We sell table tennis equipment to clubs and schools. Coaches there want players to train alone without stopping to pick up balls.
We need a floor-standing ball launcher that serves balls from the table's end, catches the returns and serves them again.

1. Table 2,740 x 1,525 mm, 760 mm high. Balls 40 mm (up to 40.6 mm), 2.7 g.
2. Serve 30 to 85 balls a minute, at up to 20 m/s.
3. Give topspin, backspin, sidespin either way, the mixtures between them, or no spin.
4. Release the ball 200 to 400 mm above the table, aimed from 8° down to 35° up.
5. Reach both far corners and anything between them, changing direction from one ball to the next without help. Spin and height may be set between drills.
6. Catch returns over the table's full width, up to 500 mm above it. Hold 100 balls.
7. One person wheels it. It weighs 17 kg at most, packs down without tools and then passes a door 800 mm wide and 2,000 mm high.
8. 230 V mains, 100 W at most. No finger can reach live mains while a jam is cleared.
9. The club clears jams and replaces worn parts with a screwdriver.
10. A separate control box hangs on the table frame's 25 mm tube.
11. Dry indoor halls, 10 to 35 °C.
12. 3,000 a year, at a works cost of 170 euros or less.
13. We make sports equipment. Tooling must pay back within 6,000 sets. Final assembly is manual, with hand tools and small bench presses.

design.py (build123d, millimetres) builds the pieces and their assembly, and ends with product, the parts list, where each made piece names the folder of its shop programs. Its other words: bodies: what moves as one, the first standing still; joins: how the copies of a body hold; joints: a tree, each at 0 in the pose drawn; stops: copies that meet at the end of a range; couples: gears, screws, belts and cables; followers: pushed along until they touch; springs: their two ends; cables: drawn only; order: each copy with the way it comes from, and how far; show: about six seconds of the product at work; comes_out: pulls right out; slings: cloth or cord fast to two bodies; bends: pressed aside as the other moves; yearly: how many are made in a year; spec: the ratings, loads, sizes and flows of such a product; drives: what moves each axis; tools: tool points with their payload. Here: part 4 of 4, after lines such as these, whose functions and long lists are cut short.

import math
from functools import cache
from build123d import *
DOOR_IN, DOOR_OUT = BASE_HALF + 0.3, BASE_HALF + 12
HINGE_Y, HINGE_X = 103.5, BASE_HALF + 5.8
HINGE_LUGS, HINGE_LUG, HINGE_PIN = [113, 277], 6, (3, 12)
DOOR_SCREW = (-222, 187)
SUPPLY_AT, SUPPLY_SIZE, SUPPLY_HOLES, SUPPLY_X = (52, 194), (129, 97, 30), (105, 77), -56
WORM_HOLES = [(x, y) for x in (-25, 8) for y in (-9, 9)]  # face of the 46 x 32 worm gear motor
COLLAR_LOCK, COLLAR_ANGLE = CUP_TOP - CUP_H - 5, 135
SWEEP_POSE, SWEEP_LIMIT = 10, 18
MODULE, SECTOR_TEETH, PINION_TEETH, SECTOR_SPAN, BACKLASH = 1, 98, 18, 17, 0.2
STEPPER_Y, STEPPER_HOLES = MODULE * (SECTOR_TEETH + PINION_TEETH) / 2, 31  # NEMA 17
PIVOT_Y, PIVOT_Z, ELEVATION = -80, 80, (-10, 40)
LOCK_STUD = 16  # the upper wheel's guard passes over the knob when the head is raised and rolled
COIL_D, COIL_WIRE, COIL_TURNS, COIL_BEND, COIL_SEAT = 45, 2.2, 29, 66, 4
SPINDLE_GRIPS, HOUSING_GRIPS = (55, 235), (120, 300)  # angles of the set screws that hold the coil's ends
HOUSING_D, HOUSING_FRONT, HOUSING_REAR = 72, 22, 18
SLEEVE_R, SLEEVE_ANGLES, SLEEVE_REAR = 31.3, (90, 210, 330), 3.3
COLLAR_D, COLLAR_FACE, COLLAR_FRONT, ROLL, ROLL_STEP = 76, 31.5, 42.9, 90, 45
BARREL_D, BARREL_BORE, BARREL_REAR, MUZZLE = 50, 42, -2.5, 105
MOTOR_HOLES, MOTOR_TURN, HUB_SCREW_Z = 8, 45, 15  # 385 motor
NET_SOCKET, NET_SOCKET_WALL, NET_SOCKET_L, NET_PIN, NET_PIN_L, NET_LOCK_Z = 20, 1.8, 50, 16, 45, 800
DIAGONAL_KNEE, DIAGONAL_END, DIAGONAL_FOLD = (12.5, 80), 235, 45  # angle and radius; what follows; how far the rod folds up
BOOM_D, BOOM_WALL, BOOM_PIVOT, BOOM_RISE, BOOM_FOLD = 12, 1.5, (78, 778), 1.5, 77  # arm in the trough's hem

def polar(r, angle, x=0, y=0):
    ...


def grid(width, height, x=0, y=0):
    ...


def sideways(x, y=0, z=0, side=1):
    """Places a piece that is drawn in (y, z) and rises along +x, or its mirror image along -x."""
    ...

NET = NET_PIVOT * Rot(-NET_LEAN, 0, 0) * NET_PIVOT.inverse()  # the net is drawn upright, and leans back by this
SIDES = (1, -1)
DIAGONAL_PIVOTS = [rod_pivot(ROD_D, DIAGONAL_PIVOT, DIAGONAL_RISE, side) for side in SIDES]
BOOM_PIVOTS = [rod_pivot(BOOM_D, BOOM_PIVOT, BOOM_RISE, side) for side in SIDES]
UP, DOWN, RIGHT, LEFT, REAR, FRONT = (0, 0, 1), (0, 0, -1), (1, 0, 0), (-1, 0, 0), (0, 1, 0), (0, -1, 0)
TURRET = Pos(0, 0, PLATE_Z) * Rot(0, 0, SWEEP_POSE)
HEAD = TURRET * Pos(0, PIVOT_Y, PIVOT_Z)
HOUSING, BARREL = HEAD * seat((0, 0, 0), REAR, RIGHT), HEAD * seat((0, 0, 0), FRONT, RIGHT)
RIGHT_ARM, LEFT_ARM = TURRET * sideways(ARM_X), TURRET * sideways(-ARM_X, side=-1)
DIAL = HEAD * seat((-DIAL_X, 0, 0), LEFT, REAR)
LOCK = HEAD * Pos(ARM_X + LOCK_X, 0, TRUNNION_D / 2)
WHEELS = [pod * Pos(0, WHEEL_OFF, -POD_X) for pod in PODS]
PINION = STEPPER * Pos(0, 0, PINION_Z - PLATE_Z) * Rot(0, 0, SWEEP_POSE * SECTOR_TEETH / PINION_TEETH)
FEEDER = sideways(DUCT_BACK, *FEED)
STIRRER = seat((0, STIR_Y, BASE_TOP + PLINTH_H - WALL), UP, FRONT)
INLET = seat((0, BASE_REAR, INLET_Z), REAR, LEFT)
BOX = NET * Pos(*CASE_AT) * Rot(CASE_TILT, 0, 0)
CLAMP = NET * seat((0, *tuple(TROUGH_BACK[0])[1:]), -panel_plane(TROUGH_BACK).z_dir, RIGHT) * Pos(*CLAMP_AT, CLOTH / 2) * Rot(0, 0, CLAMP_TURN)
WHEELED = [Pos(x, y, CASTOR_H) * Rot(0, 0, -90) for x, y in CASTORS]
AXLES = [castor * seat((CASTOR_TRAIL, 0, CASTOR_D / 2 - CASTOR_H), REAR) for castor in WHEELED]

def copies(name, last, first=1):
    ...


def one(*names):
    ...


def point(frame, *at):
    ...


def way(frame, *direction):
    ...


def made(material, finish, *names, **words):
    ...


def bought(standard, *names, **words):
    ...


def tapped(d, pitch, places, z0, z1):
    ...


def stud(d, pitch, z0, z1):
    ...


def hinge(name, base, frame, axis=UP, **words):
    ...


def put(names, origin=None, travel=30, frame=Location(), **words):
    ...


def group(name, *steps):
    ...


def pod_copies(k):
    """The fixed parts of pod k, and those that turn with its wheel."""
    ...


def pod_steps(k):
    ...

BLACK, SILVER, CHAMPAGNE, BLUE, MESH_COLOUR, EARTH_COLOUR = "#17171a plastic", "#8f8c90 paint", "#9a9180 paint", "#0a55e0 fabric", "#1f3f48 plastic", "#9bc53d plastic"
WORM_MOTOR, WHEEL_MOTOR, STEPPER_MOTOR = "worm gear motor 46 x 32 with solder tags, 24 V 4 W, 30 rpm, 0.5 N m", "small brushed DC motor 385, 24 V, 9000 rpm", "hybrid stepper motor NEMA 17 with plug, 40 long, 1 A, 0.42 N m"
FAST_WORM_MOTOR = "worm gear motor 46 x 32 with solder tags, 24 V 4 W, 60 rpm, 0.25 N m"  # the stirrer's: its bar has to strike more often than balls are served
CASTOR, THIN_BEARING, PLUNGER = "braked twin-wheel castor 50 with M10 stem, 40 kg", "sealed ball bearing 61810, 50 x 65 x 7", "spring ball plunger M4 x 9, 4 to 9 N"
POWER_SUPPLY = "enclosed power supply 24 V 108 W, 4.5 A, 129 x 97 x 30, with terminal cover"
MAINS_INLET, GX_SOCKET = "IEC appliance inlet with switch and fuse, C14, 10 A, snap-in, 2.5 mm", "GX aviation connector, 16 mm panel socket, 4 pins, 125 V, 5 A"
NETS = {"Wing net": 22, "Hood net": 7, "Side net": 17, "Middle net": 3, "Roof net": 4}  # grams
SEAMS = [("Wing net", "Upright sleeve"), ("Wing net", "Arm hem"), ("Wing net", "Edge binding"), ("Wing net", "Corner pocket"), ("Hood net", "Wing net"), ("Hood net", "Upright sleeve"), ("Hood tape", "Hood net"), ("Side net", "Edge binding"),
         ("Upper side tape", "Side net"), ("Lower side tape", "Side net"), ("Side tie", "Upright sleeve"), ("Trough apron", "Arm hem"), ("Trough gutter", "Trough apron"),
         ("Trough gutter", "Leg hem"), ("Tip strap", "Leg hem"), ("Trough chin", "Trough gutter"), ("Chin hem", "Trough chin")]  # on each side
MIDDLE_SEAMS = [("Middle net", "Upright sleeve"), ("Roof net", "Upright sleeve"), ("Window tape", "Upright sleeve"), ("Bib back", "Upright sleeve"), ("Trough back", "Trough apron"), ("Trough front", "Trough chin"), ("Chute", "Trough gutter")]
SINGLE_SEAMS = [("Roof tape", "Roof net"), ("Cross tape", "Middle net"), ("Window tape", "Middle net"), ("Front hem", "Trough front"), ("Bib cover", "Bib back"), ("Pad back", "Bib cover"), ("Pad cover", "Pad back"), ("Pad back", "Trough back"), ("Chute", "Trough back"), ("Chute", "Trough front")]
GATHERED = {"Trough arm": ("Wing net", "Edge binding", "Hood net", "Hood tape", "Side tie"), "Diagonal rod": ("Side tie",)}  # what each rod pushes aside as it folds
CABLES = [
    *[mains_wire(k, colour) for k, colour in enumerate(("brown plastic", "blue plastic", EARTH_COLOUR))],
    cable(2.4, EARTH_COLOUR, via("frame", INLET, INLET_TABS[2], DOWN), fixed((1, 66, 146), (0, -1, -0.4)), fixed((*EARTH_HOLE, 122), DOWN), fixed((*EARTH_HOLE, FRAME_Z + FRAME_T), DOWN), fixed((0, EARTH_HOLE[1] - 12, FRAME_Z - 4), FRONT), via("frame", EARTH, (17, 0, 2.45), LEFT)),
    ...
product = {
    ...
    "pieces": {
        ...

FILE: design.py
        **made("PA6", "white plastic", "Stirring bar"),
        **made("brass C360", "brass", "Pinion", "Feed hub"),
        **made("acetal (POM)", BLACK, "Sector", "Roll sleeve"),
        **made("ABS", BLACK, "Cup", "Pivot cover", "Roll collar", "Motor bracket", "Motor cap", "Control case", "Case back"),
        **made("PA6-GF30", BLACK, "Turret plate", "Right arm", "Left arm", "Head housing", "Wheel core"),
        **made("ABS", "#c4c4c8 paint", "Right trim", "Left trim", "Dial"),
        **made("stainless spring steel 301", "stainless steel", "Retaining spring", flexible=True),
        **made("rubber NBR", "#f07818 rubber", "Upper wheel", folder="wheel"),  # about 50 Shore A
        **made("rubber NBR", "#d8281c rubber", "Lower wheel", folder="wheel"),
        **made("fabric", BLUE, "Upright sleeve", "Corner pocket", "Arm hem", "Leg hem", "Tip strap", "Edge binding", "Roof tape", "Hood tape", "Window tape", "Cross tape", "Upper side tape", "Lower side tape", "Trough back", "Trough apron",
               "Trough gutter", "Trough chin", "Trough front", "Front hem", "Chin hem", "Chute", "Bib back", "Bib cover", "Pad back", "Pad cover"),
        **made("foam", "grey foam", "Bib foam", "Pad foam"),
        **made("PET", "white plastic", "Overlay"),
        **made("silicone", "#f0a060 rubber", "Keypad"),
        **made("FR4", "green", "Driver board", "Panel board"),
        **{name: {"bought": f"knotted polyester netting, 18 mm mesh, cut as the {name.lower()}", "material": "fabric", "finish": MESH_COLOUR, "grams": grams} for name, grams in NETS.items()},
        **bought(CASTOR, "Castor stem", material="zinc steel", finish="zinc steel", grams=23.3, threads=stud(10, 1.5, 0, 15)),
        **bought(CASTOR, "Castor hood", material="pa6", finish="black plastic", grams=30.6),
        **bought(CASTOR, "Castor wheel", material="pa6", finish="black plastic", grams=17.3),
        **bought(WORM_MOTOR, "Worm motor", material="zinc alloy", finish="zinc alloy", grams=147, threads=tapped(3, 0.5, WORM_HOLES, 0, -5)),
        **bought(WORM_MOTOR, "Worm shaft", material="steel", finish="steel", grams=8.6),
        **bought(FAST_WORM_MOTOR, "Fast worm motor", material="zinc alloy", finish="zinc alloy", grams=147, threads=tapped(3, 0.5, WORM_HOLES, 0, -5)),
        **bought(FAST_WORM_MOTOR, "Fast worm shaft", material="steel", finish="steel", grams=8.6),
        **bought(WHEEL_MOTOR, "Wheel motor", material="steel", finish="zinc steel", grams=75.2, threads=tapped(2.5, 0.45, [(-MOTOR_HOLES, 0), (MOTOR_HOLES, 0)], 0, -3)),
        **bought(WHEEL_MOTOR, "Motor shaft", material="steel", finish="steel", grams=0.5),
        **bought(STEPPER_MOTOR, "Stepper", material="laminated steel", finish="black paint", grams=276, threads=tapped(3, 0.5, grid(STEPPER_HOLES, STEPPER_HOLES), 0, -4.5)),
        **bought(STEPPER_MOTOR, "Stepper shaft", material="stainless steel 303", finish="ground steel", grams=4.1),
        **bought(THIN_BEARING, "Bearing outer ring", material="bearing steel", finish="ground steel", grams=30.5),
        **bought(THIN_BEARING, "Bearing inner ring", material="bearing steel", finish="ground steel", grams=20.7),
        **bought(PLUNGER, "Plunger", material="mild steel", finish="blackened steel", grams=0.7, threads=stud(4, 0.7, -9, 0)),
        **bought(PLUNGER, "Plunger ball", material="hardened steel", finish="hardened steel", grams=0.06),
        **bought(POWER_SUPPLY, "Terminal cover", material="pc", finish="clear", grams=1.8),
        **bought(POWER_SUPPLY, "Power supply", material="aluminium", finish="aluminium", grams=340, threads=tapped(3, 0.5, grid(*SUPPLY_HOLES), 0, 2.6)),
        **bought(MAINS_INLET, "Mains inlet", material="pa6", finish="black plastic", grams=27),
        **bought(MAINS_INLET, "Mains rocker", material="pc", finish="red plastic", grams=1.5),
        **bought(GX_SOCKET, "Control socket", material="zinc alloy", finish="nickel", grams=11.8, threads=stud(16, 1, 0, 11.5)),
        **bought("panel nut M16 x 1", "Socket nut", material="brass", finish="nickel", grams=1.4, threads=tapped(16, 1, [(0, 0)], 0, 2)),
        **bought("GX aviation plug GX16-4, 4 contacts, 7 mm cable, 200 V, 5 A", "Control plug", material="zinc alloy", finish="nickel", grams=23.6, threads=tapped(16, 1, [(0, 0)], 4.5, 10.7)),
        **bought("reflective infrared sensor 5 V, three leads", "Ball counter", material="pc", finish="black plastic", grams=2),
        **bought("Hall switch 5 V, flat, three leads", "Home switch", material="pa6", finish="black plastic", grams=1),
        **bought(f"stainless compression spring, mean diameter 45, wire 2.2, {COIL_TURNS} turns, free length 145", "Coil bend", material="stainless steel 304", finish="stainless steel", grams=123, flexible=True),
        **bought("spiral retaining ring for a 50 mm shaft", "Retaining ring", material="spring steel", finish="steel", grams=7, flexible=True),
        **bought("flanged sintered bush 12 x 18 x 12, flange 24 x 3", "Stirrer bush", material="sintered bronze", finish="bronze", grams=15),
        **bought("rubber grommet for an 8 mm hole, 8 x 5, 2.5 mm panel", "Case grommet", material="rubber", finish="black rubber", grams=0.4),
        **bought("slit rubber grommet for a 10 mm hole, 10 x 7, 2.5 mm panel", "Lead grommet", material="rubber", finish="black rubber", grams=0.6),
        **{name: {"bought": f"slotted cone point set screw ISO 7434 M3 x {length}", "material": "steel", "finish": "blackened steel", "grams": 0.05 * length, "threads": stud(3, 0.5, 1.2 - length, 0)} for name, length in (("Spindle set screw", 8), ("Housing set screw", 12))},
        **bought(f"fluted knob 25, M5 x {LOCK_STUD} stud", "Lock knob", material="pa6", finish="#77777a plastic", grams=8, threads=stud(5, 0.8, -LOCK_STUD, 0)),
        **bought("knurled knob 16, M4 x 16 stud", "Door screw", material="pa6", finish="#303034 plastic", grams=4, threads=stud(4, 0.7, -16, 0)),
        **bought("knurled knob 16, M4 x 10 stud", "Net screw", material="pa6", finish="black plastic", grams=3, threads=stud(4, 0.7, -10, 0)),
        **bought("grooved pin ISO 8745, 3 x 12", "Hinge pin", material="steel", finish="zinc steel", grams=0.7),
        **bought("cable tie 2.5 x 100, nylon, 80 N", "Lead tie", "Case tie", material="pa66", finish="black plastic", grams=0.1, flexible=True),
        **bought("insulated cable lug for an M4 screw and 1 mm2 wire", "Earth lug", material="copper", finish="tin", grams=0.6),
        **bought("serrated lock washer DIN 6798 A, M4", "Earth washer", material="spring steel", finish="zinc steel", grams=0.2),
        **bought("hook-and-loop strap 12 x 200, sewn on at one end", "Side tie", material="fabric", finish=BLUE, grams=1),
        **bought("spring clamp 110 long, for a side net", "Net clamp", material="pa6", finish="black plastic", grams=30),
        **bought("hand brush 125 long, for the wheels", "Brush", material="pp", finish="white plastic", grams=13),
        **bought("MAGNET 6x3", "Home magnet"), **bought("INSERT M4x6", "Door insert"),
        **bought("ISO4032 M5", "Plug nut", "Lock nut", "Strap nut"), **bought("ISO7089 M5", "Plinth washer"), **bought("ISO10511 M4", "Fold nut"),
        # Set screws, the plunger and the machine screws in nut bars, motors, wheels, tubes, uprights and stirring bar go in with thread lock
        **bought("ISO4762 M5x16", "Strap screw"), **bought("ISO4762 M5x20", "Foot screw"),
        **{name: {"bought": f"slotted cheese head screw ISO 1207 M{d} x {length}", "material": "steel", "finish": "blackened steel", "grams": grams, "threads": stud(d, pitch, -length, 0)}
           for name, d, pitch, length, grams in (("Plinth screw", 5, 0.8, 45, 8.2), ("Pod screw", 4, 0.7, 8, 1.5), ("Spring screw", 2.5, 0.45, 4, 0.4))},
        **bought("ISO7045 M2.5x5", "Motor screw"), **bought("ISO7045 M3x6", "Supply screw", "Worm screw", "Stepper screw", "Tube screw"), **bought("ISO7045 M3x8", "Wheel screw"),
        **bought("ISO7045 M4x8", "Earth screw"), **bought("ISO7045 M4x10", "Bar screw"), **bought("ISO7045 M4x12", "Rod screw"), **bought("ISO7045 M4x25", "Fold screw"),
        **bought("ISO4026 M3x4", "Stirrer set screw", "Hub set screw", "Pinion set screw"),
        **bought("TAPPING 2.2x6.5", "Counter screw", "Home screw"), **bought("TAPPING 2.2x6.5", "Box screw", finish="blackened steel"), **bought("TAPPING 2.2x9.5", "Sleeve screw", "Guard screw"), **bought("TAPPING 2.2x9.5", "Pivot screw", "Cap screw", finish="blackened steel"),
        **bought("TAPPING 2.9x8", "Board screw"), **bought("TAPPING 2.9x9.5", "Service screw", "Plate screw", "Sector screw", "Case screw", "Hook screw"), **bought("TAPPING 2.9x13", "Cover screw", "Arm screw"),
        **bought("TAPPING 3.5x9.5", "Channel screw"), **bought("TAPPING 3.5x13", "Shell screw", "Dial screw"),
    },
    "bodies": {
        "frame": [],
        "feed": one("Worm shaft", "Feed hub", "Delivery wheel"),
        "stirrer": one("Fast worm shaft", "Stirrer shaft", "Stirrer set screw", "Stirring bar", "Bar screw"),
        # The coil bends between turret and head; it is listed with the turret
        "sweep": one("Turret plate", "Spindle", "Bearing inner ring", "Home magnet", "Stepper", "Drive cover", "Right arm", "Left arm", "Right trim", "Left trim", "Pivot cover", "Lock nut", "Coil bend")
        + copies("Stepper screw", 4) + copies("Cover screw", 2) + copies("Arm screw", 4) + copies("Pivot screw", 4) + copies("Spindle set screw", 2),
        "pinion": one("Stepper shaft", "Pinion", "Pinion set screw"),
        "lock": one("Lock knob"),
        "elevation": one("Head housing", "Dial", "Dial screw", "Roll sleeve", "Plunger") + copies("Sleeve screw", 3) + copies("Housing set screw", 2),
        "detent": one("Plunger ball"),
        "roll": one("Barrel", "Roll collar", "Retaining ring", "Retaining spring", "Spring screw") + pod_copies(1)[0] + pod_copies(2)[0],
        "upper wheel": pod_copies(1)[1],
        "lower wheel": pod_copies(2)[1],
        "door": one("Door", "Window pane"),
        "door screw": one("Door screw"),
        "mains switch": one("Mains rocker"),
        **{f"diagonal {k}": [f"Diagonal rod-{k}"] for k in (1, 2)},
        **{f"trough arm {k}": [f"Trough arm-{k}"] for k in (1, 2)},
        **{f"castor {k}": [f"Castor hood-{k}"] for k in range(1, 5)},
        **{f"castor wheel {k}": [f"Castor wheel-{k}"] for k in range(1, 9)},
    },
    "joins": [
        *[[f"Castor boss-{k}", "Chassis frame-1", "weld"] for k in range(1, 5)],
        *[[*one(a, b), "weld"] for a, b in (("Net socket", "Column strap"), ("Net pin", "Net hub"))],  # the pin by a plug weld
        *[[f"{name}-{k}", "Net hub-1", "weld"] for name in ("Rod saddle", "Rod cradle", "Arm cradle") for k in (1, 2)],
        ["Column strap-1", "Column-1", "clamp"],
        *[[pin, "Right shell-1", "press"] for pin in copies("Hinge pin", 2)],
        *[[*one(a, b), "press"] for a, b in (("Stirrer bush", "Bowl"), ("Bearing outer ring", "Cup"), ("Spindle", "Turret plate"), ("Feed hub", "Delivery wheel"))],
        *[[tyre, f"Wheel core-{k}", "overmould"] for k, tyre in enumerate(one("Upper wheel", "Lower wheel"), 1)],
        ["Door insert-1", "Right shell-1", "press"],  # knurled and melted in
        *[[*one(a, b), "glue"] for a, b in (("Window pane", "Door"), ("Home magnet", "Turret plate"), ("Right trim", "Right arm"), ("Left trim", "Left arm"), ("Overlay", "Control case"))],
        *[["Mains inlet-1", shell, "snap"] for shell in one("Left shell", "Right shell")],
        *[[f"{a}-{k}", f"{b}-{k}", "sew"] for a, b in SEAMS for k in (1, 2)],
        *[[f"{a}-1", f"{b}-{k}", "sew"] for a, b in MIDDLE_SEAMS for k in (1, 2)],
        *[[*one(a, b), "sew"] for a, b in SINGLE_SEAMS],
        # Control box, clamps and brush lie in the trough between games; in play the box hangs on the table
        *[["Case back-1", cloth_, "rests"] for cloth_ in ("Trough back-1", "Trough gutter-1", "Trough gutter-2")],
        *[["Net clamp-1", base, "rests"] for base in one("Trough back", "Control case")], ["Net clamp-2", "Trough front-1", "rests"],
        *[["Brush-1", base, "rests"] for base in one("Trough apron", "Trough gutter")],
    ],
    "joints": [
        hinge("feed", "frame", FEEDER),
        hinge("stirrer", "frame", STIRRER),
        hinge("sweep", "frame", TURRET, range=[-SWEEP_LIMIT - SWEEP_POSE, SWEEP_LIMIT - SWEEP_POSE]),
        hinge("pinion", "sweep", PINION),
        {**hinge("lock", "sweep", LOCK), "type": "screw", "pitch": 0.8, "range": [0, 3420], "comes_out": True},
        hinge("elevation", "sweep", HEAD, LEFT, range=list(ELEVATION), after={"lock": 180}, holds_by=one("Lock knob", "Head housing")),
        hinge("roll", "elevation", BARREL, range=[-ROLL, ROLL], holds_by=one("Plunger ball", "Roll collar")),
        {**hinge("detent", "elevation", BARREL * Pos(0, -SLEEVE_R, COLLAR_FACE), DOWN), "type": "slide", "range": [-0.02, 0.78]},
        hinge("upper wheel", "roll", WHEELS[0]),
        hinge("lower wheel", "roll", WHEELS[1]),
        {**hinge("door screw", "frame", sideways(DOOR_OUT, *DOOR_SCREW)), "type": "screw", "pitch": 0.7, "range": [0, 2160], "comes_out": True},
        hinge("door", "frame", Pos(HINGE_X, HINGE_Y, HINGE_LUGS[0]), range=[0, 90], after={"door screw": 2160}, holds_by="hand"),
        hinge("mains switch", "frame", INLET * Pos(0, 14, 2), REAR, range=[0, 18], holds_by=one("Mains rocker", "Mains inlet")),
        *[hinge(f"diagonal {k}", "frame", NET * pivot, (0, 0, side), range=[0, DIAGONAL_FOLD]) for k, (pivot, side) in enumerate(zip(DIAGONAL_PIVOTS, SIDES), 1)],
        *[hinge(f"trough arm {k}", "frame", NET * pivot, (0, 0, side), range=[0, BOOM_FOLD], after={f"diagonal {k}": DIAGONAL_FOLD}) for k, (pivot, side) in enumerate(zip(BOOM_PIVOTS, SIDES), 1)],
        *[hinge(f"castor {k}", "frame", place) for k, place in enumerate(WHEELED, 1)],
        *[hinge(f"castor wheel {2 * k - side}", f"castor {k}", axle) for k, axle in enumerate(AXLES, 1) for side in (1, 0)],
    ],
    "stops": [
        *[{"joint": "elevation", "at": at, "between": one("Head housing", "Left arm")} for at in ELEVATION],
        *[{"joint": "roll", "at": at, "between": one("Roll collar", "Roll sleeve")} for at in (-ROLL, ROLL)],
        *[{"joint": f"{joint} {k}", "at": at, "between": [f"{rod}-{k}", f"{cradle_}-{k}"]} for k in (1, 2)
          for joint, rod, cradle_, fold in (("diagonal", "Diagonal rod", "Rod cradle", DIAGONAL_FOLD), ("trough arm", "Trough arm", "Arm cradle", BOOM_FOLD)) for at in (0, fold)],
    ],
    # Hems and pockets ride on the folding rods, and the net between them gathers in folds; its panels are listed with the frame
    "slings": [[f"{name}-{k}", "frame", f"{rod} {k}"] for name, rod in (("Arm hem", "trough arm"), ("Leg hem", "trough arm"), ("Tip strap", "trough arm"), ("Corner pocket", "diagonal")) for k in (1, 2)],
    "couples": [{"follows": "pinion", "drive": "sweep", "ratio": SECTOR_TEETH / PINION_TEETH, "between": one("Pinion", "Sector")}],
    "followers": [{"joint": "detent", "between": one("Plunger ball", "Roll collar"), "toward": -1}],
    "springs": [{"copy": "Coil bend-1", "from": ["sweep", point(TURRET, 0, 0, COIL_SEAT)], "to": ["elevation", point(HOUSING, 0, 0, HOUSING_REAR - 12)]}],
    "bends": [["Coil bend-1", other] for other in one("Head housing") + copies("Housing set screw", 2)]
    + [[f"{name}-{k}", f"{rod}-{k}"] for rod, names in GATHERED.items() for name in names for k in (1, 2)],
    "drives": [
        {"joint": "feed", "by": ["Worm motor-1", "Worm shaft-1"], "rated": 0.5, "peak": 1, "speed": 95},  # six pockets: 95 balls a minute
        {"joint": "stirrer", "by": one("Fast worm motor", "Fast worm shaft"), "rated": 0.25, "peak": 0.5, "speed": 360},
        {"joint": "sweep", "by": one("Stepper", "Stepper shaft"), "rated": 1.2, "peak": 2, "speed": 90},
        *[{"joint": name, "by": [f"Wheel motor-{k}", f"Motor shaft-{k}"], "rated": 0.008, "peak": 0.048, "speed": 54000} for k, name in ((1, "upper wheel"), (2, "lower wheel"))],  # 22 m/s at the tread, running free
    ],
    "tools": [{"on": "Barrel-1", "at": point(BARREL, 0, 0, MUZZLE), "payload_kg": 0.0027}],
    # Supply: 100 to 240 V by the fused inlet, whose rocker is also the stop; 24 V 4.5 A from the enclosed supply; 5 V 0.3 A from the driver board's regulator.
    # Earth: from the inlet to the supply's case, and to the steel frame by a screw of its own.
    # Wheel motors (24 V, 2 A stalled) and stirrer motor (24 V, 0.65 A stalled): a MOSFET, a freewheel diode and a resettable fuse each, by two-core leads.
    # Feed motor (24 V, 0.65 A stalled): a DRV8870 full bridge behind a resettable fuse, by a two-core lead. The worms hold without brakes.
    # Jams: the controller reads a shunt under the feed's bridge and one under the stirrer's MOSFET, and raises the feed's duty with its current. At 0.2 A it backs the feed wheel by 15 degrees, so that a caught ball drops into its pocket.
    # It stops both motors after five such tries in a row, or when the stirrer draws over 0.2 A for half a second; a stall below that heats a motor with under 1.5 W.
    # Sweep stepper (1 A a phase): A4988 module, four-core lead. Home switch and ball counter: 5 V inputs, three-core leads.
    # Control box: 5 V and a serial link, by the four-core cable and the GX16 plug. The head's leads rise inside the rear tube; every hole on their way passes their plugs.
    "cables": CABLES,
    "order": [
        group("feeder", put("Ball channel-1"), put(["Worm motor-1", "Worm shaft-1"], LEFT, 30), put(copies("Worm screw", 4), RIGHT, 10), put("Ball counter-1", LEFT, 10), put(copies("Counter screw", 2), LEFT, 10),
              group("delivery wheel", put("Delivery wheel-1"), put("Feed hub-1", LEFT, 16)), put("@delivery wheel", RIGHT, 50)),
        group("base", put("Left shell-1"), put("@feeder", RIGHT, 90), put(copies("Channel screw", 4), RIGHT, 14), put("Control socket-1", RIGHT, 30), put(copies("Nut bar", 6), RIGHT, 45),
              group("right side", put("Right shell-1"), put("Door insert-1", RIGHT, 10)), put("@right side", RIGHT, 70), put(copies("Shell screw", 4), RIGHT, 75), put("Socket nut-1", REAR, 14),
              put(["Mains inlet-1", "Mains rocker-1"], REAR, 40),
              put("Guard plate-1", RIGHT, 50), put(copies("Plate screw", 4), RIGHT, 14),
              group("door", put("Door-1"), put("Window pane-1", LEFT, 16)), put("@door", RIGHT, 20), put("Hinge pin-1", DOWN, 20), put("Hinge pin-2", UP, 20), put("Door screw-1", RIGHT, 20)),
        put("Chassis frame-1"), put(copies("Castor boss", 4), DOWN, 10),
        *[put([f"Castor stem-{k}", f"Castor hood-{k}", *copies("Castor wheel", 2 * k, 2 * k - 1)], DOWN, 20) for k in range(1, 5)],
        put("Chassis cover-1", UP, 30), put("@base", UP, 30), put(copies("Foot screw", 6), DOWN, 22), put("Earth washer-1", DOWN, 5), put("Earth lug-1", DOWN, 8), put("Earth screw-1", DOWN, 12),
        group("plinth", put("Plinth-1"), put(one("Fast worm motor", "Fast worm shaft"), DOWN, 50), put(copies("Worm screw", 8, 5), UP, 10), put("Stirrer shaft-1", UP, 14), put("Stirrer set screw-1", FRONT, 8)),
        put("@plinth", UP, 20), put(copies("Plinth washer", 6), UP, 5), put(copies("Plinth screw", 6), UP, 50), put(one("Neck", "Column", "Rear tube"), UP, 95),
        put(copies("Tube screw", 2), LEFT, 10), put("Tube screw-3", RIGHT, 10),
        group("bowl", put("Bowl-1"), put("Stirrer bush-1", UP, 14)), put("@bowl", UP, 90), put("Tube screw-4", FRONT, 10), put("Stirring bar-1", UP, 14), put("Bar screw-1", UP, 14),
        group("socket", put("Column strap-1"), put("Net socket-1", FRONT, 10)), put("@socket", UP, 160), put(copies("Strap screw", 2), RIGHT, 20), put(copies("Strap nut", 2), LEFT, 12),
        group("cup", put("Cup-1"), put(copies("Lead grommet", 2), DOWN, 10), put("Plug nut-1", UP, 25), put(one("Bearing outer ring", "Bearing inner ring"), UP, 14), put("Sector-1", UP, 10), put(copies("Sector screw", 2), UP, 14),
              put("Home switch-1", UP, 10), put("Home screw-1", UP, 10), put("Box screw-1", RIGHT, 10)),
        put("@cup", UP, 60), put("Tube screw-5", (*polar(1, COLLAR_ANGLE), 0), 10),
        group("barrel", put("Barrel-1"), put("Retaining spring-1", UP, 14), put("Spring screw-1", UP, 10), put("Roll collar-1", DOWN, 50, BARREL),
              group("sleeve", put("Roll sleeve-1"), put(one("Plunger", "Plunger ball"), DOWN, 12, BARREL)), put("@sleeve", DOWN, 40, BARREL), put("Retaining ring-1", in_place="opened"), *pod_steps(1), *pod_steps(2)),
        group("head", put("Head housing-1"), put("@barrel", UP, 30, BARREL), put(copies("Sleeve screw", 3), DOWN, 50, BARREL), put("Coil bend-1", UP, 16, HOUSING),
              *[put(f"Housing set screw-{k}", (*polar(1, angle), 0), 16, HOUSING) for k, angle in enumerate(HOUSING_GRIPS, 1)],
              group("right arm", put("Right arm-1"), put("Right trim-1", UP, 6, RIGHT_ARM), put("Lock nut-1", UP, 16, RIGHT_ARM), put("Pivot cover-1", UP, 6, RIGHT_ARM), put(copies("Pivot screw", 4), UP, 12, RIGHT_ARM)),
              group("left arm", put("Left arm-1"), put("Left trim-1", UP, 6, LEFT_ARM)),
              put("@right arm", UP, 30, RIGHT_ARM), put("@left arm", UP, 40, LEFT_ARM), put("Dial-1", UP, 16, DIAL), put("Dial screw-1", UP, 16, DIAL), put("Lock knob-1", UP, 20)),
        group("turret", put("Turret plate-1"), put("Spindle-1", UP, 40), put("Home magnet-1", DOWN, 8), put(one("Stepper", "Stepper shaft"), UP, 30), put(copies("Stepper screw", 4), DOWN, 10),
              put("Pinion-1", DOWN, 20), put("Pinion set screw-1", REAR, 6, PINION), put("@head", UP, 20), put(copies("Arm screw", 4), UP, 12),
              *[put(f"Spindle set screw-{k}", (*polar(1, angle), 0), 9, TURRET) for k, angle in enumerate(SPINDLE_GRIPS, 1)], put("Drive cover-1", UP, 50), put(copies("Cover screw", 2), UP, 16)),
        put("@turret", UP, 30), put("Plug screw-1", FRONT, 24), *[put(tie_, in_place="tied") for tie_ in copies("Lead tie", 4, 3)],
        # All leads are plugged in, and the mains wires screwed on, while the service cover lies beside its opening
        group("electrics", put("Service cover-1"), put(one("Power supply", "Terminal cover"), RIGHT, 20), put(copies("Supply screw", 4), LEFT, 10), put("Driver board-1", RIGHT, 20), put(copies("Board screw", 4), RIGHT, 10)),
        put("@electrics", LEFT, 45), put(copies("Service screw", 6), LEFT, 12),
        group("net frame", put("Net hub-1"), put("Net pin-1", DOWN, 10), put(copies("Rod saddle", 2), FRONT, 10, NET), put(copies("Rod cradle", 2) + copies("Arm cradle", 2), REAR, 10, NET),
              put(copies("Upright rod", 2), UP, 100, NET), put(copies("Rod screw", 2), FRONT, 16, NET),
              *[put(f"{name}-{k}", RIGHT, 60, NET * pivot * Rot(0, 0, side * fold / 2)) for name, pivots, fold in (("Trough arm", BOOM_PIVOTS, BOOM_FOLD), ("Diagonal rod", DIAGONAL_PIVOTS, DIAGONAL_FOLD))
                for k, (pivot, side) in enumerate(zip(pivots, SIDES), 1)],
              put(copies("Fold screw", 4), FRONT, 28, NET), put(copies("Fold nut", 4), REAR, 12, NET)),
        put("@net frame", path=[[0, 0, NET_PIN_L + 1], [0, -25, 0], [14, 0, 0], [0, -300, 0]]), put("Net screw-1", path=[[30, 0, 0], [0, 120, 0]]),
        # Net, trough and pads are sewn together first, and drawn over the rods as one while these are folded up side by side; here each panel is tied on by itself
        *[put(f"{name}-{k}", in_place="tied") for name in ("Upright sleeve", "Corner pocket", "Arm hem", "Leg hem", "Tip strap", "Wing net", "Edge binding", "Hood net", "Hood tape", "Side net", "Upper side tape", "Lower side tape", "Side tie",
                                                           "Trough apron", "Trough gutter", "Trough chin", "Chin hem") for k in (1, 2)],
        *[put(name, in_place="tied") for name in one("Middle net", "Roof net", "Roof tape", "Window tape", "Cross tape", "Trough back", "Trough front", "Front hem", "Chute")],
        *[put(name, FRONT, 20, NET) for name in one("Bib back", "Bib foam", "Bib cover", "Pad back", "Pad foam", "Pad cover")],
        group("control box", put("Control case-1"), put("Overlay-1", UP, 5, BOX), put("Case grommet-1", RIGHT, 10), put("Case tie-1", in_place="tied"), put("Keypad-1", DOWN, 30, BOX), put("Panel board-1", DOWN, 20, BOX), put("Case back-1", DOWN, 20, BOX),
              put(copies("Case screw", 4), DOWN, 25, BOX), put("Case hook-1", DOWN, 5, BOX), put(copies("Hook screw", 2), DOWN, 14, BOX)),
        put("@control box", UP, 60, BOX), put("Control plug-1", REAR, 14), put("Net clamp-2", UP, 30), put("Net clamp-1", path=[way(CLAMP, 0, 4, 8), way(CLAMP, 0, 18, 40)]), put("Brush-1", UP, 40, BOX),
    ],
    "show": [
        {"move": {"lock": 180}, "seconds": 0.4},
        {"move": {"elevation": -8}, "seconds": 0.4},
        {"move": {"elevation": 22}, "seconds": 0.7},
        {"move": {"roll": 45}, "seconds": 0.7},
        {"move": {"lock": 0}, "seconds": 0.4},
        {"move": {"sweep": -26, "feed": 120, "stirrer": 450, "upper wheel": -1440, "lower wheel": -1080}, "seconds": 1.3, "steady": True},
        {"move": {"sweep": 6, "feed": 240, "stirrer": 900, "upper wheel": -2880, "lower wheel": -2160}, "seconds": 1.3, "steady": True},
        {"move": {"sweep": -10, "feed": 360, "stirrer": 1350, "upper wheel": -4320, "lower wheel": -3240}, "seconds": 1.3, "steady": True},
    ],
    "spec": {"grams": 16200, "volts": 230, "watts": 100},
}
